**Kick-off: autonomous floor sweeper for warehouses and factories**

Contract cleaning firms want a driverless dry sweeper for halls where people, trucks and racking share the floor. They buy by the fleet, move machines between sites and leave daily care to cleaning staff, so handling counts as much as sweeping. We plan 2,000 a year.

Needs and targets:

- Sweep dust, shavings and packaging litter over at least 600 mm width at 1 m/s. Fine dust must not be blown back into the hall.
- Run 5 hours on a charge and recharge within 3 hours. Customers keep their docks: 29.2 V, 25 A, two sprung contacts on the centre line, 342 and 370 mm above the floor.
- Pass 850 mm doors and go under 800 mm conveyors. Turn on the spot within a 1,500 mm circle.
- Weigh at most 125 kg with the litter container empty.
- Hold at least 35 litres gross and 20 kg of litter. One person empties it without tools and without carrying it.
- Climb, and hold on, 7° ramps with a full load. Cross square sills of 10 mm.
- Find its own way, see low obstacles and stop at loading-dock edges.
- Meet IEC 63327. No single fault may defeat the emergency stop.
- Stand splashing to IPX4.
- Let one person push a stopped machine out of the way.
- Let staff change wearing parts and filter on site with one hand tool, without opening the electrical compartment.

Manufacturing cost should stay below €7,000, with tooling written off over five years. Processes and suppliers are open.

The designer's answer:

Positions are from the wheel axle, y toward the tail, z from the floor.

**What the brief loads us with**

Five hours from a battery of sensible mass sets the power budget. A 25.6 V, 60 Ah pack holds 1,536 Wh, which gives 5.1 h at 300 W.

At 112 kg plus 20 kg of litter, a 7° ramp takes 132 × 9.81 × sin 7° = 158 N, and about 20 N for rolling.

**1. Throw the litter, and use air only for dust**

A suction-only machine needs about 20 m/s in its mouth. A slot 600 × 20 mm then passes 0.24 m³/s, and at 2 kPa that is 480 W of air power, more than the whole budget. So two side brushes bring litter inward, a 400 mm roller throws it back into a bin, and a fan only keeps the dust moving inward.

**2. Two driven wheels, and casters behind the side brushes**

A single steered drive wheel in the nose would need 178 N × 0.1 m = 17.8 Nm. It would also have to swing 200 mm of wheel between brush hubs that stand 196 mm apart. Two 200 mm hub motors need 8.9 Nm each and are rated at 9, with 24 at peak. At 115 rpm they give 1.2 m/s. Their spring-applied brakes hold 12 Nm each against 7.9 on the ramp.

The robot turns about its axle. The brush tips are the farthest points: √(186² + 453²) + 186 = 676 mm.

The 15 kg battery lies over the axle and the bin behind it. Nothing touches the floor behind the wheels, so acceleration is limited to 0.8 m/s².

**3. A frame of flat plates**

The cost aim rules out a cast or pressed chassis. Two identical 5 mm S235 side frames take tabbed cross plates that locate themselves for welding. The nose floor is 8 mm because the 95 mm caster posts under it act as levers. Each axle lies in a steel block behind a slot that is open downward, so a wheel drops out with its clamp off and the cover stays on.

**4. Side brushes that sweep half a circle and yield**

Each brush is 372 mm across and leans 6°, lowest 30° inboard of the nose. Lowered 20 mm past first touch, about half of its tufts lie on the floor, out to 186 + 186 × cos 28° = 350 mm from the centre line. They let go inboard, ahead of the roller.

- Drive: 30 N of tuft load at friction 0.4 and 186 mm asks 2.2 Nm (the load is an estimate). The gearmotor gives 2.6 Nm at 120 rpm.
- Knocks: a 115 mm arm swings back 20° against a rubber spring set to 7.5 Nm, which is 65 N at the hub. A switch then stops the wheels.
- Lift: one 400 N actuator raises both brushes, roughly 100 N. The yoke hangs on the actuator's pin by a slot and, while it sweeps, can float up 25 mm.

**5. A roller that rides over what it meets**

The motor's 0.47 Nm becomes 1.4 Nm through the 48:16 belt. At 900 rpm the 100 mm roller's tips run at 4.7 m/s, four times travel speed. An estimated 40 N on the floor at friction 0.4 asks 0.8 Nm. The arms hang on the lift pin in tall windows, so an obstacle can raise them. The actuator has 55 mm of stroke and sweeps at 44, which leaves 11 for tuft wear. Its screw locks itself.

**6. Dust stays behind the filter**

The bin is also the air duct. Air enters its 336 × 84 mm mouth, rises through a hatch to a 3 m² H13 filter, passes the fan and leaves through grilles in the side frames. At an estimated 550 m³/h the mouth sees 0.153 / 0.0282 = 5.4 m/s. The fan's rated 0.45 Nm at 2,900 rpm is 137 W. Seams between dirty and clean air are welded all round. A hand slide shakes the pleats over the open bin.

**7. A bin that rolls away**

An injection-moulded bin of this closed shape would be two shells and a weld. Rotational moulding makes it in one piece with a cheap tool, so the cost aim chooses 4 mm HDPE. It slides on rails that fall 2.5°. After 70 mm it has dropped 3 mm, the squeeze of its upper seal, and moves without scraping. Two over-centre buckles hold it shut. Wheels and a telescopic handle take it to the skip.

**8. Seeing, stopping and being pushed**

A lidar stands on top under a thin guard. Depth cameras look ahead, sideways and back, and a drop sensor looks down between the side brushes. The stop button has two normally closed contacts. Each alone shuts the brakes, removes the drives' enable and drops one of two contactors in series. A rotary switch under the hood frees the brakes for pushing. With a flat battery they would stay shut away from a charger, so eight small cells on the power board feed the release: 25.6 V × 0.4 Ah = 10 Wh, which lasts two 8 W coils 0.6 h. A folding handle locks open on two 50 Nm hinges: 178 N × 0.43 m = 77 Nm on the ramp, against 100.

**Making the pieces**

- Frame, arms and brackets: laser-cut S235, bent where needed. Structural parts are powder coated, most small ones zinc plated.
- Covers: ABS, injection moulded, 3.5 mm thick in the large ones. Screw wells and bosses are moulded in, with draft along the pull. Steel pillars keep the fixing bosses short.
- Brush hubs, insulators, push handle and tube clamps: PA6-GF30, moulded.
- Lidar plinth and guard: die-cast A380.
- Axle blocks: sawn flat bar, milled and tapped.
- Spindles, shafts and bearing housings: turned.
- Windows: laser-cut acrylic. Flaps and seals: die-cut EPDM and foam.
- Bought: hub motors, casters, gearmotors, actuators, fan, filter, brushes, batteries, drives, computer and sensors.

**Cables**

- Leads pass the plates through holes sized for their plugs, most with grommets.
- Slack loops serve the roller carriage and brush yoke. The hood's lights are fed through spring pins, so it lifts right off.
- A steel shelf roofs the power board and computer. The driver holes above them are shut.
- Air runs through the bin, the filter box and moulded ducts. There are no hoses.

**Assembly**

1. Weld and coat the frame. Fit axle blocks, caster posts and electronics.
2. Swing in the roller carriage and pin it to its actuator. Fit casters and brush yoke.
3. Fit nose, tail cover, fan, lidar, deck and handle.
4. Fit shaker, filter and battery from the bin's bay.
5. Push the flanks onto their buffers and screw them. Raise the wheels from below.
6. Fit hood, bin, side brushes, hub caps and doors.

**Service**

- Side brushes pull off their magnets.
- The roller comes out to the left after two door screws and two end-plate screws, all with a 3 mm key.
- The rubber skirts beside the roller come off behind the doors with the same key.
- With the bin out, two thumb screws free the filter.

**Check against the brief**

- Sweeping width: met, 700 mm. Speed: met, 1.2 m/s.
- Pick-up and dust: to be tested. The exhaust leaves the grilles at 0.153 / 0.0205 = 7.5 m/s, down into the wheel arches; a baffle must keep it off the dusty floor.
- Five hours: missed. It holds at a 300 W average, but fan, roller and side brushes at full rating already take about 335 W at their shafts. At the estimated loads they take 137 + 75 + 55 W, travel 20 and electronics, lights and coils about 90: 1,536 / 377 = 4.1 h at best. A slower fan and up to 70 Ah (2.8 h × 25 A) must close the gap, for about 3 kg. The motors' losses, dust pick-up with less air and room for the cells in the battery's case are still to be checked.
- Recharge: 60 Ah / 25 A = 2.4 h, or 2.8 h for 70 Ah, with the final taper to be tested. Dock heights: met.
- Door: met, 744 mm over the tufts. Conveyor: met, 687 mm at the spotlight. Turning circle: met, 1,352 mm.
- Mass: met, 112 kg, or about 115 with the larger battery.
- Container: about 44 L gross, met. Only about 15 L lies below the mouth's upper edge, so practical filling is to be tested, and with it the 20 kg, which would need 1.3 kg/L there. Removal without tools: met. Without carrying: missed, as the bin must be lifted and turned over at the skip; a bin lifter must do it, and its grip on the bin has to be worked out. Letting the loaded bin down and tipping 20 kg out through its 370 × 98 mm hatch: to be tested.
- Ramp: holding met, 7.9 Nm against 12. Climbing asks 8.9 Nm with the brushes raised, or 9.1 with the larger battery, against 9 rated and 24 peak. With that battery the motors thus climb just above their rating, which the peak allows for a time: their heat on the longest ramp is to be tested. The bin's wheels clear its foot by 6 mm.
- Sill: missed from a standstill with an empty bin, else to be tested. With a full bin, two thirds of the weight is on the axle. A 10 mm sill then asks about 19 Nm a wheel, and 20 when the casters meet it, against 24 peak. An empty bin leaves more of the weight on the casters, about 560 N, and asks 560 × tan 43° × 0.05 m = 26 Nm. The controller must then back the robot off and take the sill at a run; its speed, the tyres' grip and the knock on the casters are to be tested. A square 20 mm step would stop the loaded robot.
- Navigation, low obstacles, drop detection and IEC 63327: to be tested. The drop sensor looks down 283 mm ahead of the casters' contact, but a stop from 1 m/s at 0.8 m/s² takes 625 mm: braking at well over 1.8 m/s² has to be worked out. Single stop fault: missed, as both contacts sit in one snap-on block, and if it comes off the button opens neither. A self-monitoring block must replace it, and the other stop faults are to be tested.
- IPX4: to be tested. The cover seams have no gaskets, so sealing or drainage has to be worked out. The shelf's grommets, open round their leads, must become tight ones, as must the spotlight's open hole in the deck.
- Pushing: met on the level, at about 20 N, and for 0.6 h with a flat battery. A loaded robot on the ramp asks 178 N, and runs off if let go with its brakes freed: a switch held down on the push handle must replace the rotary one. Its place in the grip and a lead past the folding hinges have to be worked out.
- Rearing: if pulled over backward, the robot tips about 8° before the bin's wheels catch it.
- Wearing parts: met for side brushes and filter. Missed for roller and side skirts, as the doors also open onto the battery's plugs and the electronics: an inner cover must part them. Missed for the belt, whose guard needs M4 cap screws to suit the 3 mm key. M5 button screws give the skirts and the floor lip the 3 mm key, where M4 would ask for a 2.5 mm one. Missed for the floor lip, whose screws face down, and the wheels, which need a 5 mm key and have leads into the electronics. For both, a way for staff to raise the robot has to be worked out; the wheels also need plugs outside the electronics, and clamp screws for the 3 mm key worked out.
- Cost: not costed. Pieces, assembly and tooling over 5 × 2,000 robots have to be summed against €7,000. Flat-plate frame, identical side frames, rotomoulded bin and bought drives serve it.

**Loose on a ramp, short of charge**

The model below lacks these changes: the slower fan and larger battery, the held switch on the push handle, the bin lifter's grip, a way to raise the robot, the wheels' plugs and clamp screws, the exhaust baffle, the harder braking at edges, the stop button's new block, the inner cover, the belt guard's screws, the covers' sealing or drainage, and the tight lead holes in shelf and deck. All hold up its release, the held switch even trials on a ramp.

design.py (build123d, millimetres) builds the pieces and their assembly, and ends with product, the parts list, where each made piece names the folder of its shop programs. Its other words: bodies: what moves as one, the first standing still; joins: how the copies of a body hold; joints: a tree, each at 0 in the pose drawn; stops: copies that meet at the end of a range; couples: gears, screws, belts and cables; followers: pushed along until they touch; rolls: how it runs on the floor; cables: drawn only; order: each copy with the way it comes from, and how far; show: about six seconds of the product at work; along: threaded on before the wire is fixed; bends: pressed aside as the other moves; digs: goes into the ground; carries: the load of its use; yearly: how many are made in a year; spec: the ratings, loads, sizes and flows of such a product; drives: what moves each axis; tools: tool points with their payload. Part 1 of 5:

FILE: design.py
"""Autonomous floor sweeper. The wheel axle lies at y = 0, the nose points to -y, and left is the robot's left, +x."""
import math
from functools import cache

from build123d import *

ADD, CUT, KEEP = Mode.ADD, Mode.SUBTRACT, Mode.INTERSECT
BOTH = (1, -1)

# ---- Skin ----
WALL, SEAM, DRAFT = 3.5, 1, 1
# Plan of the hull at each height: z, half width, radius of the flank, nose, radius of the front corner, tail
HULL = [(0, 295, 4800, -585, 62, 314), (150, 295, 4800, -597, 62, 314), (256, 290, 3200, -610, 48, 314), (378, 283, 1800, -604, 32, 314),
        (492, 266, 1650, -589, 45, 306), (514, 262.5, 1640, -577, 52, 304), (660, 235, 1750, -556, 52, 274)]
NOSE_R, TAIL_FLANK_R, TAIL_R = 600, 2500, 105
HOOD_SLOPE, HOOD_FRONT, DECK_Z, DECK_BREAK, DECK_TAIL, CROWN = 15, (-574, 531), 620, 150, (330, 572), 9
ROOF_BLEND = 3
HOOD_SEAM_Y, REAR_SEAM_Y, BIN_TOP, BIN_BOTTOM = -273, 215, 392, 48
SHOULDER = [(-680, 489), (-275, 581), (-200, 581), (380, 523)]  # seam under hood and deck: y, z
CHIN = [(-680, 169), (-525, 169), (-335, 158)]  # lower edge of the nose: y, z
BIN_SEAM = [(REAR_SEAM_Y, BIN_TOP + 2), (150, BIN_BOTTOM)]
DOOR = [CHIN[-1], (-294, 305, 30), (-140, 329, 22), (-101, 48), (-232, 48, 6), (-272, 152, 6)]
DOOR_SCREWS = [(-300, 184), (-172, 296)]
ARCH_R, FLARE_R, FLARE_X = 79, 96, 304
CREASE, CREASE_BEVEL = [(-215, 336, -0.6, 10), (-110, 350, 2, 18), (0, 365, 3.5, 55), (110, 380, 3.5, 80), (230, 396, 1, 90)], 8  # y, z, depth, run-out below
# A flank is pushed onto rubber buffers, and held by three screws: two in the bin's bay, one behind the door
FLANK_BOSSES, SHORT_BOSSES, FLANK_SLEEVES, CORNER_SLEEVE = [(76, 205), (76, 320)], [(-355, 300)], [(-230, 470), (-150, 505), (20, 527), (-80, 222), (115, 150)], (-503, 253)
BUFFER, BUFFER_SLEEVE = (20, 10), (22, 19.6)  # diameter and height; outside and bore
FLANK_PILLAR, SHORT_PILLAR, SURROUND_PILLAR, PANEL_PILLAR, PILLAR_STUD = 35, 10, 20, 30, 7  # steel pillars keep the covers' bosses short
POD_AT, POD_LEAN, POD_HEIGHT, POD_SLANT, POD_WALL = (264, 85, 462), 8.5, 26, 11, 3
POD_EYE_LEAN, POD_EYE_DROP = 32, 14
POD = [(-58, 46), (25, 46), (72, -22), (27, -48)]
POD_BOSSES = [(10, 30), (48, -15)]
BOSS, WIDE_BOSS, GUARD_PILOT = (9.6, 3.8), (12.6, 5), 2.3  # outside and pilot hole, for tapping screws 4.8 and 6.3
INSERT_BOSS, INSERT = (10, 6.1), (6, 8)  # for a heat-set insert M5, drawn without the knurl that melts into the boss

# Nose
PANEL_FOOT, PANEL_TOP, PANEL_HALF, PANEL_LEAN, PANEL_R, SURROUND_BAND = 196, 492, 214, 11.7, 62, 18
SUNK_BAND, CHIN_SEAM = (8, 1.5), (1.6, 0.8)  # round the panel, and across the surround at its foot: width, depth
PANEL_CHIN, PANEL_PROFILE = (186, -599), [(256, -609), (378, -602.5), (505, -583)]  # z, y on the centre line
WINDOW, WINDOW_Z, WINDOW_Y = (132, 41), 413, -590
CAMERA_WINDOW, CAMERA_Z, CAMERA_Y = (83, 21), 471, -577
PANE_T, WINDOW_SEAM_X, WINDOW_PANE, ENGRAVED = 2, 39.5, (0, 2, 48, 31, 3), (0.5, 0.3)  # the camera's pane: u, v, width, height, radius; width and depth of the lines
LENS_PANES = [(-30, 0, 8, 8, 4), (-13, 0, 20, 13, 1), (5.5, 0, 10, 10, 1), (30, 0, 8, 8, 4)]  # the depth camera's, behind its window
DOCK_LENS_X, DEPTH_TILT, DEPTH_FOOT, DEPTH_LEG, DEPTH_SCREWS = 51, 25, (431, 451.5), 35, [(30, 439)]  # the depth camera sees the floor from 400 ahead
DROP_SENSOR, DROP_SENSOR_Z, DROP_SENSOR_PITCH = (40, 24, 20), 232, 28  # it looks down between the side brushes
LAMP_X, LAMP_Z, LAMP_Y, LAMP_D = 95, 416, -580, 29
ELECTRODE, ELECTRODE_RIM, ELECTRODE_ZS, ELECTRODE_Y = (60, 9), (68, 16), (370, 342), -599
SCOOP, SCOOP_Z, SCOOP_Y, SCOOP_BOW = (138, 129, 104), (202, 243), -575, 10  # half widths: top, bottom, floor
SURROUND_RIM = [(-553, 345), (-546, 490), (-539, 525), (-500, 525), (-500, 345)]
FLANK_RIM = [(-566, 350), (-555, 376), (-548, 494), (-548, 525), (-566, 525)]  # a land on the flank's front edge, inside the seam
PANEL_BOSSES, SURROUND_BOSSES = [(190, 222), (138, 450), (174, 330)], [(217.5, 222), (172, 440)]

# Hood, in its own plane: across, up the slope
STRIP_ENDS, STRIP_WIDTH, STRIP_DEPTH = ((144, 38), (187, 276)), 16, 5
DISH, DISH_DEPTH, DISH_RUN = [(116, 28), (147, 262)], 6, 232
LATCH_V, LATCH_D, LATCH_DEPTH = 186, 58, 3
HOOD_BOSSES, HOOD_REST, STRIP_WAY = [(95, 90), (95, 205)], 38, (185, 265)

# Top
RECESS_HALF, RECESS_FRONT, RECESS_R, RECESS_Z = 169, -192, 112, 582
CONSOLE_HALF, CONSOLE_FRONT, CONSOLE_BACK, CONSOLE_TOP, CONSOLE_SHOULDER = 134, -157, 288, 624, 258
HANDLE_WIDTH, HANDLE_PIVOT, HANDLE_HALF_DEPTH = 28, (240, 609), 13
HINGE_X, HINGE_FOOT, HINGE_SCREW_PITCH, HANDLE_PIN_YS, HANDLE_PIN = RECESS_HALF - 3.5 - HANDLE_WIDTH / 2, (28, 34), 22, (155, 210), 6
SCREEN, SCREEN_Y, KEYPAD, KEYPAD_Y, AERIAL, AERIAL_Y = (170, 116), -55, (104, 50), 70, (80, 76), 205
STOP_AT, STOP_WELL, BUTTON_AT = (-87, 205), 13, (87, 205)
STROBE_AT, SPOT_AT, PAD_Z = (-183, -208), (180, -213), 618
DECK_SCREWS, DECK_HOLE = [(HINGE_X, -60), (HINGE_X, 110)], 6  # in wells under the folded handle, with room for the moulding's shrinkage
FINGER_SCOOP = (110, 30)  # at the handle's bow
CONSOLE_BOSSES = [(104, -75), (100, 130)]
LIDAR_AT, LIDAR_TILT = (0, -274, 632), 6  # middle of the plinth's top
PLINTH_TOP, PLINTH_FOOT, PLINTH_HEIGHT = (62, 68, 37), (72, 87, 47), 42  # half widths at front and back, half length
PLINTH_BOSSES = [(48, -20), (50, 20)]
MOAT_FLOOR, MOAT_GAP, MOAT_FLARE = -36, 3, (14, 8, 5)  # round the plinth; it flares to the sides, the front and the back
GUARD_FOOT, GUARD_HEAD, GUARD_HEIGHT = (30, 46), (20, 26), 45  # inner and outer radius of a blade
GUARD_CAP, GUARD_CAP_T, GUARD_SWEEP, GUARD_WEDGE, GUARD_SCREW_R = (17.5, 15), 5, 35, 12, 36.5  # the blades stand radially, behind the dome's middle, and each hides this wedge
TAIL_RECESS, TAIL_RECESS_Y, SHAKER_Z = (166, 140, 512), 300, 466
TAIL_CAMERA, TAIL_CAMERA_Z = (88, 22), 422
TAIL_BOSSES = [(100, 426), (105, 495)]  # the lower pair takes the buckles' pull
BUCKLE_X, BUCKLE_Y, BUCKLE_Z, BUCKLE_HALF, BUCKLE_SCREWS = 81, 308, 406, 12, (420, 431)
KEEPER_BAR, KEEPER_D, KEEPER_SCREWS, PAST_CENTRE = (324, 380), 6, (347, 360), 4  # the buckle hooks round this bar on the bin

# ---- Frame ----
FRAME_X, FRAME_T, PLATE_T, NOSE_T, SHELF_T, YOKE_T = 231, 5, 3, 8, 5, 6
FRAME_OUT = FRAME_X + FRAME_T
FLOOR_Z, TRAY_Z, SHELF_Z, CARRIER_Y = 195, 400, 548, -528  # undersides; front of the sensor carrier
BOX_HALF, BOX_FRONT, BOX_BACK, BOX_T, SILL_LAND = 200, 148, 270, 2, 13

TAB = 30
FLOOR_TOP, NOSE_TOP, TRAY_TOP, SHELF_TOP = FLOOR_Z + FRAME_T, FLOOR_Z + NOSE_T, TRAY_Z + PLATE_T, SHELF_Z + SHELF_T
NOSE_TABS, BATTERY_TABS, TRAY_TABS, SHELF_TABS, SILL_TABS = (-320, -255), (-65, 8), (-300, -160), (-120, 0, 130), (155,)
NOSE_FLOOR, BATTERY_FLOOR, TRAY, CRADLE = (-524, -225), (-102, 35), (-445, -140), (-42, 8)  # front, back
TIE_Y, TIE_Z, FRAME_FOOT = -223, (66, 82), 44
RAIL_X, RAIL_AT, RAIL_LENGTH, RAIL_T = (145, 180), (-34, 64), 310, 6  # the bin lies on these rails from its snout's tip to near its back
RAIL_WING, RAIL_TAB = (126, 176), 148  # along the rail: the wing that reaches the side frame, and its tab
RAIL_SLOPE, BIN_HEEL = 2.5, 52  # the bin falls away from its hatch seal as it is drawn out
CRADLE_HALF, CRADLE_Z, MOUTH = 194, 52, (336, 76, 160)  # mouth: width, sill, lintel
CARRIER_FEET, CARRIER_HEAD, CARRIER_HALF, HOOD_PEGS = [(80, -509)], [(45, 72)], 224, HOOD_BOSSES[:1]
LIDAR_FEET, LIDAR_SCREWS, LIDAR_SEAT = [(98, -287), (98, -261)], [(24, -18), (24, 18)], -36
CONSOLE_WAY, SPOT_WAY, LIDAR_WAY, WHEEL_WAY, TRAY_WAY = (-20, -143), (180, -184), (0, -266), (214, 0), (192, -172)
POD_WAY, SIDE_WAY, TRAY_WINDOW = (112, 466), (-150, 466), (-5, -250)
CHARGE_SOCKET, BRAKE_RELEASE, HOOD_CONTACT, CONTACT_PAD = (-85, 140), (85, 140), (42, 135), (24, 16, 3)  # under the hood, in its plane
ELECTRODE_PITCH, ELECTRODE_HEIGHT, INSULATOR_FLOOR, SLEEVE = 36, 10, 2, (7, 10)

# ---- Running gear ----
WHEEL_R, TYRE_X, ROTOR_FACE, CAP_R, CAP_HEIGHT = 100, (242, 282), 306, 68, 19
CAP_PCD, CAP_SCREWS = 116, 6
AXLE_D, AXLE_FLAT, AXLE_COLLAR, BLOCK, BLOCK_SCREWS = 20, 8.5, 3, (64, 30, 20), [(25, -1), (25, 15)]
AXLE_CLAMP, AXLE_SCREW_PITCH, AXLE_GAP = (46, 15), 32, 0.5  # the clamp bears on the axle's flat, and stays this gap short of the block
COLLAR_PLAY = 0.8  # between the clamp and the axle's collar
CASTER_AT, CASTER_R, CASTER_TRAIL, CASTER_HEIGHT, POST_D = (88, -276), 37.5, 21, 100, 38

# ---- Side brushes, measured along their axes from the circle of the tips ----
BRUSH_AT, BRUSH_R, BRUSH_TILT, BRUSH_HEADING, BRUSH_LIFT = (186, -453), 186, 6, 30, 35
BRUSH_DROP = 20  # as drawn the front tufts just touch the floor; let down so far, half of them sweep, and they let go inboard, ahead of the roller
TUFTS, TUFT_ROOT, HUB_R, HUB_LOW, HUB_TOP, HUB_WALL, BAND_HOLES, BAND_HOLE = 120, 89, 82, 111, 126, 3, 30, 3.5
SPINDLE_D, SPINDLE_PCD, SPINDLE_GAP, HEX_R, MAGNET_PCD = 28, 18, 4, 26, 104
GEAR_SEAT, GEAR_PCD, GEAR_SHAFT, GEAR_FLAT, DISC_TOP = 227, 52, (15, 26), 6.5, HUB_LOW + 6
# Each brush yields to a knock: it rides up with the yoke, and its arm swings back against a rubber spring that is set to 7.5 Nm (65 N at the hub, 300 at the stop)
BRUSH_FLOAT, BRUSH_SWING, BRUSH_ARM, BRUSH_ARM_ENDS, BRUSH_ARM_GAP = 25, 20, 115, (22, 36), 5
TORSION, TORSION_SCREWS, TORSION_SQUARE, SWING_STOP_R, SWING_STOP_D, KNOCK_AT = (32, 50, 6), [(0, -26), (0, 26)], 16, 36, 8, (50, -25)  # the spring's case: width, height, flange
WING, WING_ROOTS, WING_OUTLINE = 46, (-22, 32), [(46, 30, 10), (70, 20, 10), (70, -12, 10), (20, -37, 10), (-22, -37, 10)]  # about the arm's pivot
GUIDE_AT, GUIDE_D, BUSH_PITCH, BRUSH_LUG_Y, LUG_HEIGHT, YOKE_BACK = (70, -388), 12, 22.6, -416, 27 + BRUSH_FLOAT, -362
ACTUATOR_BODY, ACTUATOR_SCREWS = 90, [(0, 0), (0, 34)]  # a case is this much longer than its stroke
ACTUATOR_FLANGE, FLANGE_SCREWS = (97, 8), [(-28, 0), (28, 0)]  # the brush actuator stands in the tray on a flange: depth of its seat, thickness

ROLLER, ROLLER_R, ROLLER_HALF, CORE_D, TUFT_PITCH = (-152, 92), 50, 200, 36, 7
ARM_PIVOT, ARM_X, ARM_T, ARM_PLAY = (70, 62), 206, 4, 0.8
ARM_OUT = ARM_X + ARM_T
BELT_CENTRES, BIG_PULLEY, SMALL_PULLEY, BELT_X = 116, 45.1, 14.5, (231, 246)  # HTD 3M, 48 and 16 teeth, belt 330
MOTOR_AT, MOTOR_PCD, HOUSING_D, HOUSING_PCD = (ROLLER[0], ROLLER[1] + BELT_CENTRES), 38, 48, 38
MOTOR_X, MOTOR_SHAFT, MOTOR_PILLARS, MOTOR_GRUB_X = ARM_OUT + SHORT_PILLAR, (8, 25), [(39, 14), (30, -30), (-32, -30)], 226.5  # the motor's face stands 18.5 from the belt's middle
BELT_GUARD, BELT_GUARD_SCREWS = (27.5, 15, 54.5, 2), [(0, 36), (0, 68)]  # radii, height, wall
BEARING, BEARING_GRIP = (12, 28, 8), 0.01  # 6001-2RS
DOG_X, PULLEY_PIN_X = 192, 254
SHROUD_FRONT, SHROUD_EDGE, SHROUD_KNEE, SHROUD_SLOPE, SHROUD_LENGTH, SHROUD_T = -205, 127, 147, 17, 115, 2
FLAP, THROAT_SLOPE, THROAT_LENGTH = (92, 132), 54, 62  # the top flap, along the shroud, and the fixed plate that it wipes
LIP_AT, LIP_SLOPE, LIP_T, RUBBER_T, LIP_SCREWS = (-69, 84), 38, 4, 3, [(x, 9) for x in (-180, -90, 0, 90, 180)]
FLOOR_LIP, FLOOR_LIP_T = 61, 5  # the ramp is rubber wherever it is nearer to the roller's core than the 66 under the tie bar
RAMP_SHOULDER, RAMP_LENGTH, TONGUE_HALF, CHEEK_START = 18, 33, MOUTH[0] / 2 - 3, -18
IDLER_SCREWS, SKIRT_SCREWS = [(-190, 144), (-110, 162)], [(-192, 108), (-109, 70)]
LIFT_PIN, LIFT_PIN_D, LIFT_PIN_LENGTH, LUG_GAP = (60, -160, 230), 6, 28, 18
LIFT_WORK, LIFT_STROKE = 44, 55  # new tufts touch the floor at 41; the stroke follows them down by 15 of their 32

# ---- Dust, bin and electrics ----
FAN_AT, FAN_D, FAN_DEPTH, FAN_PCD, FAN_INLET, DUCT_WALL = (0, -4), 225, 99, 58, 148, 3
VOLUTE, OUTLET_X, OUTLET_HALF = [(100, 121, 150), (260, 74, 0)], 225, 86  # a quarter of its plan; it blows out at both sides
GRILLE_SLOTS, GRILLE_SLOT, GRILLE_PITCH = 11, 10, 15  # in each side frame
FAN_EARS = [(x, y) for x in (-190, 190) for y in (-106, 106)]
PLENUM, PLENUM_Z, RISER = [(BOX_HALF + 3, -125, 12), (BOX_HALF + 3, BOX_FRONT + 12, 0)], 503, (119, 406)  # riser: front, floor
PLENUM_SCREWS = [(185, -85), (185, 70), (80, 100)]
FILTER, FILTER_Z, FILTER_SCREW_X, FILTER_EAR, FILTER_RIM, PLEATS = (344, 134, 78), 475, 183, 7, 8, 42
SHAKER_TRAVEL, SHAKER_GUIDES, SHAKER_SCREWS, SHAKER_TONGUE, SHAKER_BRACKET_T = 18, [(30, 249)], [(36, 445)], 24, 4
RUB_STRIP, RUB_RIB, RUB_PITCH = (24, 2), 3, 12  # bonded across the pleats' tips, it takes the combs' blows: height, thickness
COMB_FINGERS, COMB_SCREWS, COMB_T, COMB_BITE, SHAKER_EDGE = (72, 96, 120, 144), [(82, 249), (134, 249)], 4, 1.5, 242
MOUTH_SEAL, HATCH_SEAL = 12, 11  # soft open-cell foam, squeezed by 4 and 3
MOUTH_FLAP_T, MOUTH_FLAP_HALF, FLAP_CLAMP_Z, FLAP_SCREW_XS = 1, 175, (162, 176), (-150, -50, 50, 150)
BIN_WALL, BIN_FRONT, BIN_BACK, BIN_NECK, BIN_EDGE, BACKING_T = 4, 92, 314, 228, 8, 5
SNOUT_HALF, SNOUT_FRONT, SNOUT_Z, BIN_HATCH, HATCH_Y = 187.5, RAIL_AT[0], (RAIL_AT[1], 186), (370, 98), 201
BROW_FRONT, BROW_TOP, BIN_MAGNET, BIN_SWITCH = 36, 380, (203.5, 265), (73, 265)  # x, z and y, z
BIN_OVERRUN = BROW_FRONT - BATTERY_FLOOR[1]  # pushed past home, the bin's brow stops on the battery floor's edge, short of flanks and battery
TROLLEY_X, TROLLEY_TOP, TUBE, CLAMP, CLAMP_ZS, CLAMP_PITCH = 128, 510, (16, 12), (64, 48), (358, 156), 42
CLAMP_PIN = (4, 3)  # moulded in each clamp, it enters a hole in the tube
BIN_WHEEL_AT, BIN_WHEEL_R, BIN_WHEEL_SCREWS = (118, 337, 67), 20, [(-15, 30), (15, 30)]  # they clear the foot of an 8 degree ramp, and catch the robot if it rears
BATTERY, BATTERY_Y, BATTERY_SCREWS = (380, 130, 180), -36, [(120, 14), (120, 51)]
BATTERY_PLUGS = [(168, 45), (128, 45), (168, 130)]  # main, auxiliary and data: x, height; behind the left door
BOARD, BOARD_AT, BOARD_HOLES, STANDOFF = (164, 100), (124, -255), [(-77, -45), (-77, 45), (0, -30), (0, 30), (77, -45), (77, 45)], 12
COVER, COVER_WALL, COVER_SCREWS = (176, 76, 38), 2, [(-94, 0), (94, 0)]  # over the board's middle; its two rows of sockets stay outside
RESERVE, RESERVE_X = (116, 46, 17), 20  # eight cells in a row, on the board and under its cover; they feed the brake release if the battery is flat
SHELF_EAVES = (BOARD_AT[0] + COVER[0] / 2, -320, -214)  # half width, front, back: what runs in at the hood's seam and the plinth drips off clear of the board
PLUGS = {**{name: (x, -45) for name, x in (("right fill light", -64), ("left fill light", -53), ("hood", -42), ("charge socket", -31), ("brake release", -14),
                                           ("stop button", 22), ("power button", 37), ("strobe", 50), ("spotlight", 63))},
         **{name: (x, 45) for name, x in (("computer", -64), ("wheel drive", -47), ("brush drive", -29), ("second contactor", -11), ("first contactor", 5),
                                          ("bin switch", 18), ("right brake", 28), ("left brake", 38), ("battery data", 50), ("battery", 64))}}  # on the board
# Bought boxes: size, where, spacing of the screws
COMPUTER, WHEEL_DRIVE = ((160, 130, 50), (-115, -250), (130, 0)), ((150, 97, 32), (0, -285), (120, 0))
BRUSH_DRIVE, CHARGE_DIODE = ((130, 90, 34), (115, -255), (70, 0)), ((100, 64, 30), (-165, -262), (70, 0))
CONTACTORS = [((60, 64, 56), (x, -262), (0, 44)) for x in (197, 133)]
# Blind threads (size, depth) and fits
POST_THREAD, GUIDE_THREAD, SPINDLE_THREAD, PIN_THREAD, ELECTRODE_THREAD, PLINTH_THREAD = (10, 24), (6, 15), (4, 11), (8, 13), (3, 6), (4, 10)
TERMINAL_THREAD, IDLER_THREAD, AXLE_THREAD = (4, 6), (5, 11), (6, 17)
PIN_HOLE, PEG_HOLE, STANDOFF_HOLE, BUSH_HOLE, AXLE_SEAT, HANDLE_HOLE, CLINCH_HOLES = 4, 4.5, 4.2, 16, 20.1, 6.2, {4: 5.4, 5: 6.4}
LATCH_HOLE, GUARD_HOLE, DRIVER_HOLE, CLEVIS_HOLE = 44, 8, 10, 6.4
WAY_D, PLUG_HOLE, GROMMET_HOLE, CONSOLE_HOLE, TRAY_HOLE = 24, 10, 20, 28, 44  # each lets its lead's plug through
PITCH = {3: 0.5, 4: 0.7, 5: 0.8, 6: 1, 8: 1.25, 10: 1.5, 12: 1, 16: 1, 22: 1}

# ======== Drawing tools ========
def tan(degrees):
    return math.tan(math.radians(degrees))


def sin(degrees):
    return math.sin(math.radians(degrees))


def cos(degrees):
    return math.cos(math.radians(degrees))


def between(a, b, at):
    """The second coordinate of the line a-b where its first is at."""
    return a[1] + (b[1] - a[1]) * (at - a[0]) / (b[0] - a[0])


def paired(points):
    """The points and their mirror images across the second axis."""
    return [(s * p[0], *p[1:]) for p in points for s in BOTH]


def symmetric(half):
    """A closed outline from its half."""
    return [*half, *[(-p[0], *p[1:]) for p in reversed(half) if p[0]]]


def rectangle(u, v, width, height, r=0):
    return [(u + a * width / 2, v + b * height / 2, r) for a, b in ((-1, -1), (1, -1), (1, 1), (-1, 1))]


def around(radius, count, start=0):
    return [(radius * cos(start + 360 * k / count), radius * sin(start + 360 * k / count)) for k in range(count)]


def contour(points, grow=0):
    """A wire through corners (u, v) or (u, v, radius), moved outward by grow."""
    corners = [Vector(p[0], p[1]) for p in points]
    turn = math.copysign(1, sum(a.cross(b).Z for a, b in zip(corners, corners[1:] + corners[:1])))
    runs = []
    for k, p in enumerate(points):
        come, go = (corners[k] - corners[k - 1]).normalized(), (corners[(k + 1) % len(points)] - corners[k]).normalized()
        corner = corners[k] + Vector(come.Y + go.Y, -come.X - go.X) * (turn * grow / (1 + come.dot(go)))
        if len(p) < 3 or not p[2]:
            runs.append((corner, None, corner))
            continue
        r = max(p[2] + grow * turn * math.copysign(1, come.cross(go).Z), 0.3)
        half = math.acos(come.dot(go)) / 2
        runs.append((corner - come * r * math.tan(half), corner + (go - come).normalized() * r * (1 / math.cos(half) - 1), corner + go * r * math.tan(half)))
    edges = []
    for (start, middle, end), following in zip(runs, runs[1:] + runs[:1]):
        edges += [Edge.make_three_point_arc(start, middle, end)] if middle else []
        edges += [Edge.make_line(end, following[0])] if (following[0] - end).length > 1e-4 else []
    return Wire(edges)


def shape(plane, points, grow=0):
    return plane * Face(contour(points, grow))


def prism(plane, points, start, end, grow=0, draft=0):
    """The outline from start to end along the plane's normal; it widens toward end by draft."""
    if not draft:
        return Solid.extrude(shape(plane.offset(start), points, grow), plane.z_dir * (end - start))
    return Solid.make_loft([plane.offset(start) * contour(points, grow), plane.offset(end) * contour(points, grow + abs(end - start) * tan(draft))], ruled=True)


def block(width, depth, z0, z1, r=3, at=(0, 0)):
    return prism(TOP, rectangle(*at, width, depth, r), z0, z1)


def peg(plane, at, d, start, end, draft=0):
    """A round bar, d across at start, which widens toward end by draft."""
    seat = Plane(plane.from_local_coords((at[0], at[1], start)), plane.x_dir, plane.z_dir * math.copysign(1, end - start))
    length = abs(end - start)
    return Solid.make_cone(d / 2, d / 2 + length * tan(draft), length, seat) if draft else Solid.make_cylinder(d / 2, length, seat)


def bosses(plane, places, start, end, skin, size=BOSS, draft=0.55):
    """Screw bosses, cored to the wall, from their seat at start to the middle of the wall."""
    (d, pilot), taper = size, abs(end - start) * tan(draft)
    tube = [(pilot / 2, 0), (d / 2, 0), (d / 2 + taper, end - start), (max(pilot / 2 - taper, 0.3), end - start)]
    return [turned(tube, Plane(plane.from_local_coords((*at, start)), plane.x_dir, plane.z_dir)) & skin for at in places]


def drill(plane, places, d, start=-1, end=30):
    add([peg(plane, at, d, start, end) for at in places], mode=CUT)


def turned(profile, plane=Plane.XY):
    """A body of revolution about the plane's normal, from (radius, height) corners."""
    return plane.location * Solid.revolve(shape(Plane.XZ, profile), 360, Axis.Z)


def blind(d, depth, z=0, way=1, at=(0, 0)):
    """A drilled hole from the face at z, with the drill's point."""
    return turned([(0, z), (d / 2, z), (d / 2, z + way * depth), (0, z + way * (depth + d / 2 / tan(59)))], TOP.shift_origin((*at, 0)))


def tapped(d, depth, z=0, way=1, at=(0, 0)):
    """A blind thread, drilled three pitches deeper."""
    return [peg(TOP, at, d, z, z + way * depth), blind(d - PITCH[d], depth + 3 * PITCH[d], z, way, at)]


def fold(plane, a, b, angle, t):
    """Adds a bend, of inside radius t, to the edge a-b of a sheet that lies to its right. Gives the plane of the flange: u along the bend, v away from it."""
    start, run = plane.from_local_coords(a), plane.from_local_coords(b) - plane.from_local_coords(a)
    axis = Axis(start + plane.z_dir * (2 * t if angle > 0 else -t), run * math.copysign(1, angle))
    corners = [start, start + run, start + run + plane.z_dir * t, start + plane.z_dir * t]
    add(Solid.revolve(Face(Wire.make_polygon(corners)), abs(angle), axis))
    return Plane(axis.position + (start - axis.position).rotate(Axis((0, 0, 0), run), angle), run.normalized(), plane.z_dir.rotate(Axis((0, 0, 0), run), angle))


def flange(plane, a, b, angle, t, length, r=3):
    """A bend and a plain flange along the whole edge."""
    face, width = fold(plane, a, b, angle, t), math.dist(a, b)
    extrude(shape(face, [(0, 0), (width, 0), (width, length, r), (0, length, r)]), t, face.z_dir)
    return face


def sheet(plane, points, t):
    extrude(shape(plane, points), t, plane.z_dir)


def window(plane, *outlines):
    add([prism(plane, outline, -1, 10) for outline in outlines], mode=CUT)


def spaced(at, pitch):
    """Two places, or four, about a middle."""
    return sorted({(at[0] + a * pitch[0] / 2, at[1] + b * pitch[1] / 2) for a in BOTH for b in BOTH})


def shifted(at, places):
    return [(at[0] + u, at[1] + v) for u, v in places]


def outward(side, at):
    """Across the robot, through at = (y, z), toward that side; v is up."""
    return Plane((0, *at), (0, side, 0), (side, 0, 0))


def ahead(at, y):
    """Faces the nose, at = (x, z); v is up."""
    return Plane((at[0], y, at[1]), (1, 0, 0), (0, -1, 0))


def astern(at, y):
    return Plane((at[0], y, at[1]), (-1, 0, 0), (0, 1, 0))


def seats(plane, places, height, way=1):
    """Where screws bear on the plane; their heads point along its normal, or against it."""
    return [Plane(plane.from_local_coords((*at, height)), plane.x_dir, plane.z_dir * way).location for at in places]


SIDE, TOP = Plane.YZ, Plane.XY  # u, v and normal: y, z, x and x, y, z
FRONT = Plane.XZ  # x, z, -y
HOOD = Plane((0, *HOOD_FRONT), (1, 0, 0), (0, -sin(HOOD_SLOPE), cos(HOOD_SLOPE)))
POD_SEAT = Plane(POD_AT, (0, 1, 0), (cos(POD_LEAN), 0, sin(POD_LEAN)))
LIDAR = Plane(LIDAR_AT, (1, 0, 0), (0, -sin(LIDAR_TILT), cos(LIDAR_TILT)))

BRUSHES = {s: Plane((s * BRUSH_AT[0], BRUSH_AT[1], BRUSH_R * sin(BRUSH_TILT)), (cos(BRUSH_HEADING), -s * sin(BRUSH_HEADING), 0),
                    (-s * sin(BRUSH_TILT) * sin(BRUSH_HEADING), -sin(BRUSH_TILT) * cos(BRUSH_HEADING), cos(BRUSH_TILT))) for s in BOTH}
# The underside of a brush's arm at its pivot, u toward the brush; and that of the yoke's wing above it, v uphill
SWINGS = {s: Plane(BRUSHES[s].from_local_coords((-s * BRUSH_ARM * cos(BRUSH_HEADING), -BRUSH_ARM * sin(BRUSH_HEADING), GEAR_SEAT)),
                   BRUSHES[s].x_dir * s * cos(BRUSH_HEADING) + BRUSHES[s].y_dir * sin(BRUSH_HEADING), BRUSHES[s].z_dir) for s in BOTH}
WINGS = {s: Plane(SWINGS[s].offset(YOKE_T + BRUSH_ARM_GAP).origin, BRUSHES[s].x_dir, BRUSHES[s].z_dir) for s in BOTH}
WING_ROOT = WINGS[1].from_local_coords((0, WING)) + Vector(sin(BRUSH_HEADING), cos(BRUSH_HEADING)) * YOKE_T * sin(BRUSH_TILT)
YOKE_Z = WING_ROOT.Z + YOKE_T * (1 - cos(BRUSH_TILT))
BRUSH_PIN = (0, BRUSH_LUG_Y - 1.5 * YOKE_T, YOKE_Z + LUG_HEIGHT)
RAIL = Plane((0, *RAIL_AT), (1, 0, 0), (0, sin(RAIL_SLOPE), cos(RAIL_SLOPE)))  # the rails' top, v toward the tail
RAIL_SIDE = Plane(RAIL.origin, RAIL.y_dir, (1, 0, 0))
LIP = Plane((0, *LIP_AT), (-1, 0, 0), (0, sin(LIP_SLOPE), -cos(LIP_SLOPE)))  # v up the ramp, normal to its back
DEPTH_BEND = Plane((0, CARRIER_Y - 2 * PLATE_T, DEPTH_FOOT[1]), (1, 0, 0), (0, -cos(DEPTH_TILT), -sin(DEPTH_TILT)))
DEPTH = Plane(DEPTH_BEND.from_local_coords((0, DEPTH_LEG, -PLATE_T)), (1, 0, 0), DEPTH_BEND.z_dir)  # the depth camera's back


# ======== Skin. A form is a cover's solid, taken t inside its outer face; a cover is its form less the form one wall in. ========
def hull_plan(z, half, flank_r, nose, corner_r, tail, t):
    flank, front, back = Vector(half - flank_r, 0, z), Vector(0, nose + NOSE_R, z), Vector(half - TAIL_FLANK_R, 0, z)
    a, b, apart = flank_r - corner_r, NOSE_R - corner_r, (front - flank).length
    along, way = (a * a - b * b + apart * apart) / (2 * apart), (front - flank).normalized()
    corner = flank + way * along + Vector(way.Y, -way.X) * math.sqrt(a * a - along * along)
    rear = Vector(back.X + math.sqrt((TAIL_FLANK_R - TAIL_R) ** 2 - (tail - TAIL_R) ** 2), tail - TAIL_R, z)
    ways = [(corner - front).normalized(), (corner - flank).normalized(), Vector(1, 0), (rear - back).normalized(), Vector(0, 1)]
    arcs = [[centre + w * (r - t) for w in (p, (p + q).normalized(), q)]
            for centre, r, p, q in zip((corner, flank, back, rear), (corner_r, flank_r, TAIL_FLANK_R, TAIL_R), ways, ways[1:])]
    other = [[Vector(-p.X, p.Y, z) for p in reversed(arc)] for arc in reversed(arcs)]
    return Wire([*(Edge.make_three_point_arc(*arc) for arc in arcs), Edge.make_line(arcs[-1][-1], other[0][0]),
                 *(Edge.make_three_point_arc(*arc) for arc in other), Edge.make_three_point_arc(other[-1][-1], (0, nose + t, z), arcs[0][0])])


@cache
def hull(t, first=0):
    return Solid.make_loft([hull_plan(*level, t) for level in HULL[first:]], ruled=True)


@cache
def roof(t):
    y, z = HOOD_FRONT
    profile = [(y - 120, 300), (y - 120, z - 120 * tan(HOOD_SLOPE)), (y + (DECK_Z - z) / tan(HOOD_SLOPE), DECK_Z, 450), (DECK_BREAK, DECK_Z, 200), (*DECK_TAIL, 0), (DECK_TAIL[0], 300)]
    return Solid.make_loft([Pos(x, 0, -CROWN * bool(x)) * (SIDE * contour(profile, -t)) for x in (-330, 0, 330)])


@cache
def crown(t):
    """The top of the hull, of which hood and deck are cut."""
    with BuildPart() as form:
        add(hull(t, 3))
        add(roof(t), mode=KEEP)
        if not t:
            fillet([e for e in form.edges() if e.center().Z > HULL[5][0] + 2 and roof(0).shell().distance_to(e @ 0.5) < 0.01 and hull(0, 3).shell().distance_to(e @ 0.5) < 0.01], ROOF_BLEND)
    return form.part


def flank_x(y, z):
    """The hull's half width."""
    low, high = next(pair for pair in zip(HULL, HULL[1:]) if z <= pair[1][0])
    return between(*((level, half - y * y / (2 * (flank_r if y < 0 else TAIL_FLANK_R))) for level, half, flank_r, *_ in (low, high)), z)


def crease(t):
    """The line that rises from above the door to the bin's top."""
    sections = []
    for y, z, depth, run in CREASE:
        corners = [(flank_x(y, level) + out - t, y, level) for level, out in ((z + CREASE_BEVEL, 1), (z, -depth), (z - run, 1))]
        sections.append(Wire.make_polygon([*corners, (310, y, z - run), (310, y, z + CREASE_BEVEL)]))
    return Solid.make_loft(sections)


@cache
def flank_form(t):
    with BuildPart() as form:
        add(hull(t))
        add(turned([(0, 280), (FLARE_R + 15 - t * 1.3, 280), (ARCH_R + 2 - t * 0.4, FLARE_X - t), (0, FLARE_X - t)], SIDE.shift_origin((0, 0, WHEEL_R))))
        add(crease(t), mode=CUT)
        # the scoop that gives the pod's camera its view
        scoop = [(-150, 48, 3), (27, 48, 6), (75, -23, 6), (26, -51, 6), (-50, 22, 30)]
        add(prism(POD_SEAT, scoop, -t, 20, t * 0.7, 25), mode=CUT)
    return form.part


def flank_outline():
    top, low = BIN_SEAM
    arch = [(ARCH_R, low[1]), (ARCH_R, WHEEL_R + ARCH_R, ARCH_R), (-ARCH_R, WHEEL_R + ARCH_R, ARCH_R), (-ARCH_R, low[1])]
    return [*CHIN[:2], *DOOR[:4], *arch[::-1], low, top, (top[0], between(*SHOULDER[2:], top[0])), *SHOULDER[2::-1]]


def surround_x(z):
    return PANEL_HALF + SURROUND_BAND - (z - PANEL_FOOT) * tan(PANEL_LEAN)


def surround_outline():
    return symmetric([(surround_x(100), 100), (surround_x(600), 600)])


@cache
def make_left_flank():
    with BuildPart() as flank:
        add(flank_form(0))
        add(flank_form(WALL), mode=CUT)
        add(prism(SIDE, flank_outline(), 100, 320, -SEAM / 2), mode=KEEP)
        add(prism(FRONT, surround_outline(), 450, 700, SEAM / 2), mode=CUT)
        add(prism(SIDE, FLANK_RIM, 100, 320), mode=CUT)
        for places, length in ((FLANK_BOSSES, FLANK_PILLAR), (SHORT_BOSSES, SHORT_PILLAR)):
            add(bosses(SIDE, places, FRAME_OUT + length, 300, flank_form(WALL / 2), INSERT_BOSS))
        for places, start in ((FLANK_SLEEVES, FRAME_OUT), ([CORNER_SLEEVE], CARRIER_HALF + 2 * PLATE_T)):
            add(bosses(SIDE, places, start, 300, flank_form(WALL / 2), BUFFER_SLEEVE, DRAFT))
        drill(SIDE, [tuple(POD_SEAT.from_local_coords((*at, -WALL / 2)))[1:] for at in POD_BOSSES], 6, 245, 285)
        drill(SIDE, [POD_WAY], 12, 245, 285)
    return flank.part


def make_right_flank():
    with BuildPart() as flank:
        mirror(make_left_flank(), Plane.YZ)
    return flank.part


@cache
def door_form(t):
    with BuildPart() as form:
        add(hull(t))
        add([peg(SIDE, at, 11 + 2 * t * 0.8, FRAME_OUT + WALL - t, 300, DRAFT) for at in DOOR_SCREWS], mode=CUT)
    return form.part


@cache
def make_left_door():
    with BuildPart() as door:
        add(door_form(0))
        add(door_form(WALL), mode=CUT)
        add(prism(SIDE, DOOR, 200, 320, -SEAM), mode=KEEP)
        drill(SIDE, DOOR_SCREWS, 5.5, FRAME_X, 245)
    return door.part


def make_right_door():
    with BuildPart() as door:
        mirror(make_left_door(), Plane.YZ)
    return door.part


def pod_face():
    """The pod's front wall, which leans back for the camera."""
    a, b = Vector(*POD[0]), Vector(*POD[3])
    way = (b - a).normalized()
    normal = Vector(way.Y, -way.X) * cos(POD_EYE_LEAN) + Vector(0, 0, sin(POD_EYE_LEAN))
    return Plane((a + b) / 2 + way * POD_EYE_DROP + normal.cross(way) * 14, way, normal)


@cache
def pod_form(t):
    lid = Plane((0, 0, POD_HEIGHT), (1, 0, 0), (0, -sin(POD_SLANT), cos(POD_SLANT)))
    with BuildPart() as form:
        add(prism(TOP, [(*p, 9) for p in POD], 45, -bool(t), -2.4 - t, 3))
        split(bisect_by=lid.offset(-t), keep=Keep.BOTTOM)
        split(bisect_by=pod_face().offset(-t), keep=Keep.BOTTOM)
        fillet(max(form.faces().filter_by(lid), key=lambda f: f.area).edges(), 4 - t)
    return form.part


@cache
def make_left_pod():
    with BuildPart() as pod:
        add(pod_form(0))
        add(pod_form(POD_WALL), mode=CUT)
        add(bosses(TOP, POD_BOSSES, 0, 45, pod_form(POD_WALL / 2)))
        eye = [pod_face().from_local_coords(p[:2]) for p in rectangle(0, 0, 50, 8)]
        add(prism(TOP, [(p.X, p.Y) for p in eye], 0, 30), mode=CUT)
    return pod.part


def make_right_pod():
    with BuildPart() as pod:
        mirror(make_left_pod(), Plane.YZ)
    return pod.part


def panel_outline():
    return symmetric([(PANEL_HALF, PANEL_FOOT, 3), (PANEL_HALF - (PANEL_TOP - PANEL_FOOT) * tan(PANEL_LEAN), PANEL_TOP, PANEL_R)])


@cache
def surround_form(t):
    (width, depth), top = SUNK_BAND, panel_outline()[1]
    band = symmetric([(surround_x(150) - SURROUND_BAND, 150, 0), top])
    with BuildPart() as form:
        add(hull(t))
        add(prism(FRONT, band, 520, 620, width + t * 0.4 - 1, DRAFT) - hull(t + depth), mode=CUT)
    return form.part


def make_surround():
    with BuildPart() as surround:
        add(surround_form(0))
        add(surround_form(WALL), mode=CUT)
        add(prism(FRONT, rectangle(0, PANEL_FOOT - SEAM, 2 * (PANEL_HALF + SUNK_BAND[0] - 1), CHIN_SEAM[0]), 555, 580, 0, DRAFT) - hull(SUNK_BAND[1] + CHIN_SEAM[1]), mode=CUT)
        add(prism(FRONT, surround_outline(), 620, 520, -SEAM / 2 - 70 * tan(DRAFT), DRAFT), mode=KEEP)
        add(prism(SIDE, [CHIN[0], (SHOULDER[1][0], CHIN[0][1]), SHOULDER[1], SHOULDER[0]], -300, 300, -SEAM / 2), mode=KEEP)
        add(prism(FRONT, panel_outline(), 450, 700, SEAM), mode=CUT)
        add(prism(SIDE, SURROUND_RIM, -300, 300), mode=CUT)  # blunts the rim
        add(bosses(FRONT, paired(SURROUND_BOSSES), SURROUND_PILLAR - CARRIER_Y, 620, surround_form(WALL / 2), INSERT_BOSS))
    return surround.part


def nose_plan(z, y, t):
    r, half = NOSE_R - t, 250
    side = y + NOSE_R - math.sqrt(r * r - half * half)
    corners = [(half, side, z), (half, -450, z), (-half, -450, z), (-half, side, z)]
    return Wire([Edge.make_three_point_arc(corners[3], (0, y + t, z), corners[0]), *(Edge.make_line(a, b) for a, b in zip(corners, corners[1:]))])


def slot(u, v, size):
    return rectangle(u, v, *size, size[1] / 2)


@cache
def panel_form(t):
    (wide, narrow, floor), (low, high) = SCOOP, SCOOP_Z
    with BuildPart() as form:
        add(Solid.make_loft([nose_plan(*level, t) for level in PANEL_PROFILE]))
        add(Solid.make_loft([nose_plan(*level, t) for level in (PANEL_CHIN, PANEL_PROFILE[0])], ruled=True))
        add(prism(FRONT, rectangle(0, WINDOW_Z, *WINDOW, 3), -WINDOW_Y - t, 615, t * 0.7, 17), mode=CUT)
        # the depth camera looks out and down through a scoop
        mouth = symmetric([(74, CAMERA_Z - 31, 6), (80, CAMERA_Z + 13, 6)])
        add(Solid.make_loft([FRONT.offset(-CAMERA_Y - t) * contour(rectangle(0, CAMERA_Z, *CAMERA_WINDOW, 10), t * 0.6),
                             FRONT.offset(597 - t) * contour([mouth[3], *mouth[:3]], t * 0.3)], ruled=True), mode=CUT)
        add([peg(FRONT, (s * LAMP_X, LAMP_Z), LAMP_D + 1 + t * 1.2, -LAMP_Y - t, 600, 27) for s in BOTH], mode=CUT)
        add([prism(FRONT, slot(0, z, ELECTRODE_RIM), -ELECTRODE_Y - t, 615, 0.2 + t * 0.9, 2) for z in ELECTRODE_ZS], mode=CUT)
        # the recess in the chin, whose floor is bowed like the nose
        recess = Solid.make_loft([FRONT.offset(-SCOOP_Y - t) * contour(symmetric([(floor, low + 3, 3), (floor, high - 3, 3)]), t * 0.8),
                                  FRONT.offset(612 - t) * contour(symmetric([(narrow + 48, low - 1, 3), (wide + 36, high + 1, 3)]), t * 0.8)], ruled=True)
        add(recess - Solid.make_loft([nose_plan(z, SCOOP_Y - SCOOP_BOW, t) for z in (PANEL_FOOT, PANEL_PROFILE[0][0])], ruled=True), mode=CUT)
    return form.part

def make_front_panel():
    with BuildPart() as panel:
        add(panel_form(0))
        add(panel_form(WALL), mode=CUT)
        add(prism(FRONT, panel_outline(), 520, 700), mode=KEEP)
        add(bosses(FRONT, paired(PANEL_BOSSES), PANEL_PILLAR - CARRIER_Y, 620, panel_form(WALL / 2), INSERT_BOSS))
        add(prism(FRONT, rectangle(0, WINDOW_Z, WINDOW[0] - 10, WINDOW[1] - 10, 3), 570, 600, 0, DRAFT), mode=CUT)
        add(prism(FRONT, slot(0, CAMERA_Z, (CAMERA_WINDOW[0] - 6, CAMERA_WINDOW[1] - 5)), 565, 585, 0, DRAFT), mode=CUT)
        drill(FRONT, paired([(LAMP_X, LAMP_Z)]), 22.3, 570, 590)
        drill(FRONT, paired([(ELECTRODE_PITCH / 2, z) for z in ELECTRODE_ZS]), 3.4, 590, 605)
        drill(FRONT, [(0, z) for z in ELECTRODE_ZS], SLEEVE[0] + 0.4, 590, 605)
    return panel.part


def strip_outline(side, grow=0):
    (x0, v0), (x1, v1) = STRIP_ENDS
    half = STRIP_WIDTH / 2 + grow
    return [(side * (x0 - half), v0 - grow, 2), (side * (x0 + half), v0 - grow, 2), (side * (x1 + half), v1 + grow, 2), (side * (x1 - half), v1 + grow, 2)]


def dish(t):
    return Plane(HOOD.from_local_coords((0, DISH[0][1], -DISH_DEPTH - t)), (1, 0, 0), HOOD.z_dir - HOOD.y_dir * (DISH_DEPTH / DISH_RUN))


def moat(t):
    """The well in hood and deck, in which the lidar's plinth stands."""
    (front, back, half), (side, ahead, behind) = PLINTH_FOOT, MOAT_FLARE
    rim = symmetric([(front + side, -half - ahead, 14), (back + side, half + behind, 14)])
    return Solid.make_loft([LIDAR.offset(MOAT_FLOOR - t) * contour(plinth_outline(PLINTH_FOOT, 12), MOAT_GAP + t * 0.8), LIDAR.offset(-t) * contour(rim, MOAT_GAP + t * 0.8)], ruled=True)


@cache
def hood_form(t):
    with BuildPart() as form:
        add(crown(t))
        add(prism(dish(t), symmetric([(DISH[0][0], 0, 12), (DISH[1][0], DISH[1][1] - DISH[0][1] + 8, 12)]), 0, 7, 0, 66), mode=CUT)
        add([prism(HOOD, strip_outline(s), -STRIP_DEPTH - t, 5, 0.3 + t * 0.8, 2) for s in BOTH], mode=CUT)
        add(peg(HOOD, (0, LATCH_V), LATCH_D + 1 + t * 1.6, -LATCH_DEPTH - t, 5, 2), mode=CUT)
        add(moat(t), mode=CUT)
    return form.part


def plinth_outline(sizes, r):
    front, back, half = sizes
    return symmetric([(front, -half, r), (back, half, r)])


def plinth_gap(plane, height):
    """The outline of the plinth's foot at that height, as the plane sees it."""
    return [(*tuple(plane.to_local_coords(LIDAR.from_local_coords((u, v, height))))[:2], r) for u, v, r in plinth_outline(PLINTH_FOOT, 12)]


def make_hood():
    with BuildPart() as hood:
        add(hood_form(0))
        add(hood_form(WALL), mode=CUT)
        add(prism(SIDE, [SHOULDER[0], (HOOD_SEAM_Y, SHOULDER[1][1]), (HOOD_SEAM_Y - 32, 690), (SHOULDER[0][0], 690)], -300, 300, -SEAM / 2), mode=KEEP)
        add(prism(HOOD, plinth_gap(HOOD, MOAT_FLOOR), -40, 20, MOAT_GAP - 1.5, 0.6), mode=CUT)
        add(bosses(HOOD, paired(HOOD_BOSSES), -HOOD_REST, 5, hood_form(WALL / 2), WIDE_BOSS))
        drill(HOOD, [(0, LATCH_V)], LATCH_HOLE, -12, 5)
        drill(HOOD, paired([STRIP_WAY]), PLUG_HOLE, -12, 5)
    return hood.part


def recess_outline(back=400):
    return symmetric([(RECESS_HALF, RECESS_FRONT, RECESS_R), (RECESS_HALF, back, 0)])


@cache
def deck_form(t):
    with BuildPart() as form:
        add(crown(t))
        add(peg(TOP, STROBE_AT, 66 - t, PAD_Z - t, 600, 30))
        add(prism(TOP, rectangle(*SPOT_AT, 50, 36, 6), PAD_Z - t, 600, -t / 2, 30))
        add(prism(TOP, recess_outline(), RECESS_Z - t, 640, t, 2), mode=CUT)
        add(prism(TOP, rectangle(0, RECESS_FRONT, *FINGER_SCOOP, 14), RECESS_Z - t, 640, t, 2), mode=CUT)
        add(prism(TOP, rectangle(0, RECESS_FRONT + 23, 50, 18, 6), HANDLE_PIVOT[1] - HANDLE_HALF_DEPTH - t, RECESS_Z - 1 - t, -t, 5))  # the handle rests here
        add([peg(TOP, at, 11 + 2 * t * 0.8, SHELF_TOP + WALL - t, RECESS_Z + 1, DRAFT) for at in paired(DECK_SCREWS)], mode=CUT)
        add(moat(t), mode=CUT)
    return form.part


def deck_extent():
    """What lies above the shoulder seam, the recess's floor, which dips under it at the bow, and the screw wells, which reach down to the shelf."""
    outline = [(HOOD_SEAM_Y, SHOULDER[1][1]), *SHOULDER[2:], (SHOULDER[3][0], 690), (HOOD_SEAM_Y - 32, 690)]
    bow = block(2 * RECESS_HALF, 2 * FINGER_SCOOP[1], RECESS_Z - 2 * WALL, RECESS_Z + WALL, 0, (0, RECESS_FRONT))
    return prism(SIDE, outline, -360, 360, -SEAM / 2).fuse(bow, *(peg(TOP, at, 24, SHELF_Z, RECESS_Z) for at in paired(DECK_SCREWS)))


def make_deck():
    with BuildPart() as deck:
        add(deck_form(0))
        add(deck_form(WALL), mode=CUT)
        add(deck_extent(), mode=KEEP)
        add(prism(TOP, plinth_gap(TOP, MOAT_FLOOR), 580, 650, MOAT_GAP - 1.2, 0.6), mode=CUT)
        drill(TOP, paired(DECK_SCREWS), DECK_HOLE, SHELF_Z, SHELF_TOP + 5)
        add(prism(TOP, rectangle(*STOP_AT, 38, 48, 4), 570, 590, 0, DRAFT), mode=CUT)  # for the stop button's contacts
        drill(TOP, paired(CONSOLE_BOSSES), 7, 570, 590)
        drill(TOP, [CONSOLE_WAY], WAY_D, 570, 590)
        add([prism(TOP, rectangle(s * HINGE_X, HANDLE_PIVOT[0], *HINGE_FOOT, 3), 570, 590, 0.8, DRAFT) for s in BOTH], mode=CUT)
        drill(TOP, [*strobe_screws(), SPOT_AT], 5.5, 600, 625)
        drill(TOP, [STROBE_AT, SPOT_WAY], PLUG_HOLE, 600, 625)
    return deck.part


def strobe_screws():
    return [(STROBE_AT[0] + s * 20, STROBE_AT[1]) for s in BOTH]


def console_outline():
    return symmetric([(CONSOLE_HALF, CONSOLE_FRONT, RECESS_R - 35), (CONSOLE_HALF, CONSOLE_SHOULDER, 5), (RECESS_HALF - 4, CONSOLE_SHOULDER, 5), (RECESS_HALF - 12, CONSOLE_BACK, 18)])


def console_pockets():
    return [rectangle(0, SCREEN_Y, *SCREEN, 5), slot(0, KEYPAD_Y, KEYPAD), rectangle(0, AERIAL_Y, *AERIAL, 24)]


@cache
def console_form(t):
    with BuildPart() as form:
        add(prism(TOP, console_outline(), CONSOLE_TOP - t, RECESS_Z - bool(t), -1 - t, DRAFT))
        fillet(form.faces().sort_by(Axis.Z)[-1].edges(), max(3 - t, 0.5))
        add([prism(TOP, outline, CONSOLE_TOP - 3 - t, CONSOLE_TOP + 1, 0.3 + t * 0.9, 2) for outline in console_pockets()], mode=CUT)
        add(peg(TOP, STOP_AT, 44 + t, CONSOLE_TOP - STOP_WELL - t, CONSOLE_TOP + 1, 30), mode=CUT)
    return form.part


def make_console():
    with BuildPart() as console:
        add(console_form(0))
        add(console_form(WALL), mode=CUT)
        add(bosses(TOP, paired(CONSOLE_BOSSES), RECESS_Z, 630, console_form(WALL / 2), WIDE_BOSS))
        add(prism(TOP, rectangle(0, SCREEN_Y, SCREEN[0] - 14, SCREEN[1] - 14, 4), 610, 630, 0, DRAFT), mode=CUT)
        drill(TOP, [STOP_AT], 22.3, 600, 630)  # IEC 60947 push button hole
        drill(TOP, [BUTTON_AT], 16.2, 610, 630)
        drill(TOP, [(0, KEYPAD_Y), (0, AERIAL_Y)], 12, 610, 630)
    return console.part


@cache
def handle_form(t):
    """A channel round the console."""
    y, z = HANDLE_PIVOT
    outside = symmetric([(RECESS_HALF - 3, RECESS_FRONT + 3, RECESS_R - 3), (RECESS_HALF - 3, y + 40, 0)])
    low, high = z - HANDLE_HALF_DEPTH - bool(t), z + HANDLE_HALF_DEPTH - t
    with BuildPart() as form:
        add(prism(TOP, outside, high, low, -1 - t, DRAFT))
        add(prism(TOP, [(p[0], p[1] + 60 * (p[1] > 0), p[2]) for p in outside], low - 1, high + 1, t - HANDLE_WIDTH - 0.5, DRAFT), mode=CUT)
        fillet([e for e in form.faces().sort_by(Axis.Z)[-1].edges() if e.center().Y < y + 30], max(4 - t, 0.5))
    return form.part


def handle_pins():
    return [(y, HANDLE_PIVOT[1]) for y in HANDLE_PIN_YS]


def handle_blank():
    end = HANDLE_PIVOT[0] - HANDLE_HALF_DEPTH - 1.5
    with BuildPart() as handle:
        add(handle_form(0))
        add(handle_form(WALL), mode=CUT)
        add(prism(SIDE, [(end + 1, 590), (end - 0.5, 630), (400, 630), (400, 590)], -200, 200), mode=CUT)  # the hinges' tangs enter here
    return handle.part


def make_push_handle():
    with BuildPart() as handle:
        add(handle_blank())
        drill(SIDE, handle_pins(), HANDLE_HOLE, -180, 180)
    return handle.part


@cache
def tail_form(t):
    wide, narrow, top = TAIL_RECESS
    with BuildPart() as form:
        add(hull(t, 2))
        add(prism(FRONT, symmetric([(wide + 8, 350, 0), (narrow, top, 24)]), -TAIL_RECESS_Y + t, -330, t * 0.6, 30), mode=CUT)
        add(prism(FRONT, symmetric([(50, TAIL_CAMERA_Z - 19, 10), (58, TAIL_CAMERA_Z + 22, 10)]), -TAIL_RECESS_Y - 16 + t, -TAIL_RECESS_Y + 8, -t * 0.8, 15))
        add(prism(FRONT, slot(0, TAIL_CAMERA_Z, TAIL_CAMERA), -TAIL_RECESS_Y - 12 + t, -330, 0.2 + t * 0.6, 25), mode=CUT)
    return form.part


def buckle_screws():
    return [(s * BUCKLE_X, z) for s in BOTH for z in BUCKLE_SCREWS]


def make_tail_cover():
    with BuildPart() as cover:
        add(tail_form(0))
        add(tail_form(WALL), mode=CUT)
        add(prism(SIDE, [(REAR_SEAM_Y, BIN_TOP + 3), (380, BIN_TOP + 3), SHOULDER[3], (REAR_SEAM_Y, between(*SHOULDER[2:], REAR_SEAM_Y))], -300, 300, -SEAM / 2), mode=KEEP)
        add(bosses(FRONT, paired(TAIL_BOSSES), -BOX_BACK, -320, tail_form(WALL / 2)))
        add(prism(FRONT, rectangle(0, SHAKER_Z + 1, 72, 13, 2), -290, -310, 0, DRAFT), mode=CUT)
        add(prism(FRONT, slot(0, TAIL_CAMERA_Z, (TAIL_CAMERA[0] - 10, TAIL_CAMERA[1] - 10)), -300, -320, 0, DRAFT), mode=CUT)
        add([peg(FRONT, at, 8.4, 14 - TAIL_RECESS_Y, 1 - TAIL_RECESS_Y, DRAFT) for at in buckle_screws()])
        add([peg(FRONT, at, 3.1, 15 - TAIL_RECESS_Y, -1 - TAIL_RECESS_Y, 0.55) for at in buckle_screws()], mode=CUT)
    return cover.part


@cache
def plinth_form(t):
    with BuildPart() as form:
        add(Solid.make_loft([TOP.offset(-PLINTH_HEIGHT - bool(t)) * contour(plinth_outline(PLINTH_FOOT, 12), -t), TOP.offset(-t) * contour(plinth_outline(PLINTH_TOP, 9), -t * 0.85)], ruled=True))
        fillet(form.faces().sort_by(Axis.Z)[-1].edges(), max(3 - t, 0.8))
    return form.part


def plinth_blank():
    with BuildPart() as plinth:
        add(plinth_form(0))
        # cooling steps on both sides
        for k in range(4):
            z = -10 - 7 * k
            front, back = (a + (b - a) * -z / PLINTH_HEIGHT + 2.2 for a, b in zip(PLINTH_TOP[:2], PLINTH_FOOT[:2]))
            add(prism(TOP, symmetric([(front + 1, -22 - k * 1.5, 2), (back - 2.6, 26 + k * 1.5, 2)]), z, z - 7.5, 0, 3))
        add(plinth_form(3), mode=CUT)
        add([peg(TOP, at, 7.5, LIDAR_SEAT, -1.5, DRAFT) for at in paired(PLINTH_BOSSES)])
        drill(TOP, [(0, 0)], 52, -5, 1)
        drill(TOP, guard_screws(), 3.4, -5, 1)
    return plinth.part


def make_plinth():
    with BuildPart() as plinth:
        add(plinth_blank())
        add([cutter for at in paired(PLINTH_BOSSES) for cutter in tapped(*PLINTH_THREAD, LIDAR_SEAT, at=at)], mode=CUT)
    return plinth.part


def guard_screws():
    return paired([(GUARD_SCREW_R * cos(GUARD_SWEEP), GUARD_SCREW_R * sin(GUARD_SWEEP))])


def guard_cap():
    """Its back corners are cut off square to the blades."""
    (front, half), r = GUARD_CAP, GUARD_HEAD[0]
    return symmetric([(front, -half, 4), *(((r - v * sin(GUARD_SWEEP)) / cos(GUARD_SWEEP), v, 1) for v in (5, half))])


def guard_arch():
    under = GUARD_HEIGHT - GUARD_CAP_T
    return Solid.make_loft([contour(guard_cap(), GUARD_FOOT[0] - GUARD_HEAD[0]), TOP.offset(under) * contour(guard_cap())], ruled=True)


def guard_blank():
    """A cap between the heads of two thin blades."""
    wedge = [(r, s * r * tan(GUARD_WEDGE / 2)) for r, s in ((GUARD_HEAD[0] - 4, -1), (GUARD_FOOT[1] + 2, -1), (GUARD_FOOT[1] + 2, 1), (GUARD_HEAD[0] - 4, 1))]
    with BuildPart() as cap:
        add(prism(TOP, guard_cap(), GUARD_HEIGHT - GUARD_CAP_T, GUARD_HEIGHT, 0, -2))
        fillet(cap.faces().sort_by(Axis.Z)[-1].edges(), 0.8)
    with BuildPart() as guard:
        for s in BOTH:
            extrude(shape(Plane((0, 0, 0), (s * cos(GUARD_SWEEP), sin(GUARD_SWEEP), 0), (0, 0, 1)), wedge), GUARD_HEIGHT - 0.5, taper=0.6)
        add(turned([(0, 0), (GUARD_FOOT[1], 0), (GUARD_HEAD[1], GUARD_HEIGHT), (0, GUARD_HEIGHT)]), mode=KEEP)
        add(guard_arch(), mode=CUT)
        add(cap.part)
    return guard.part
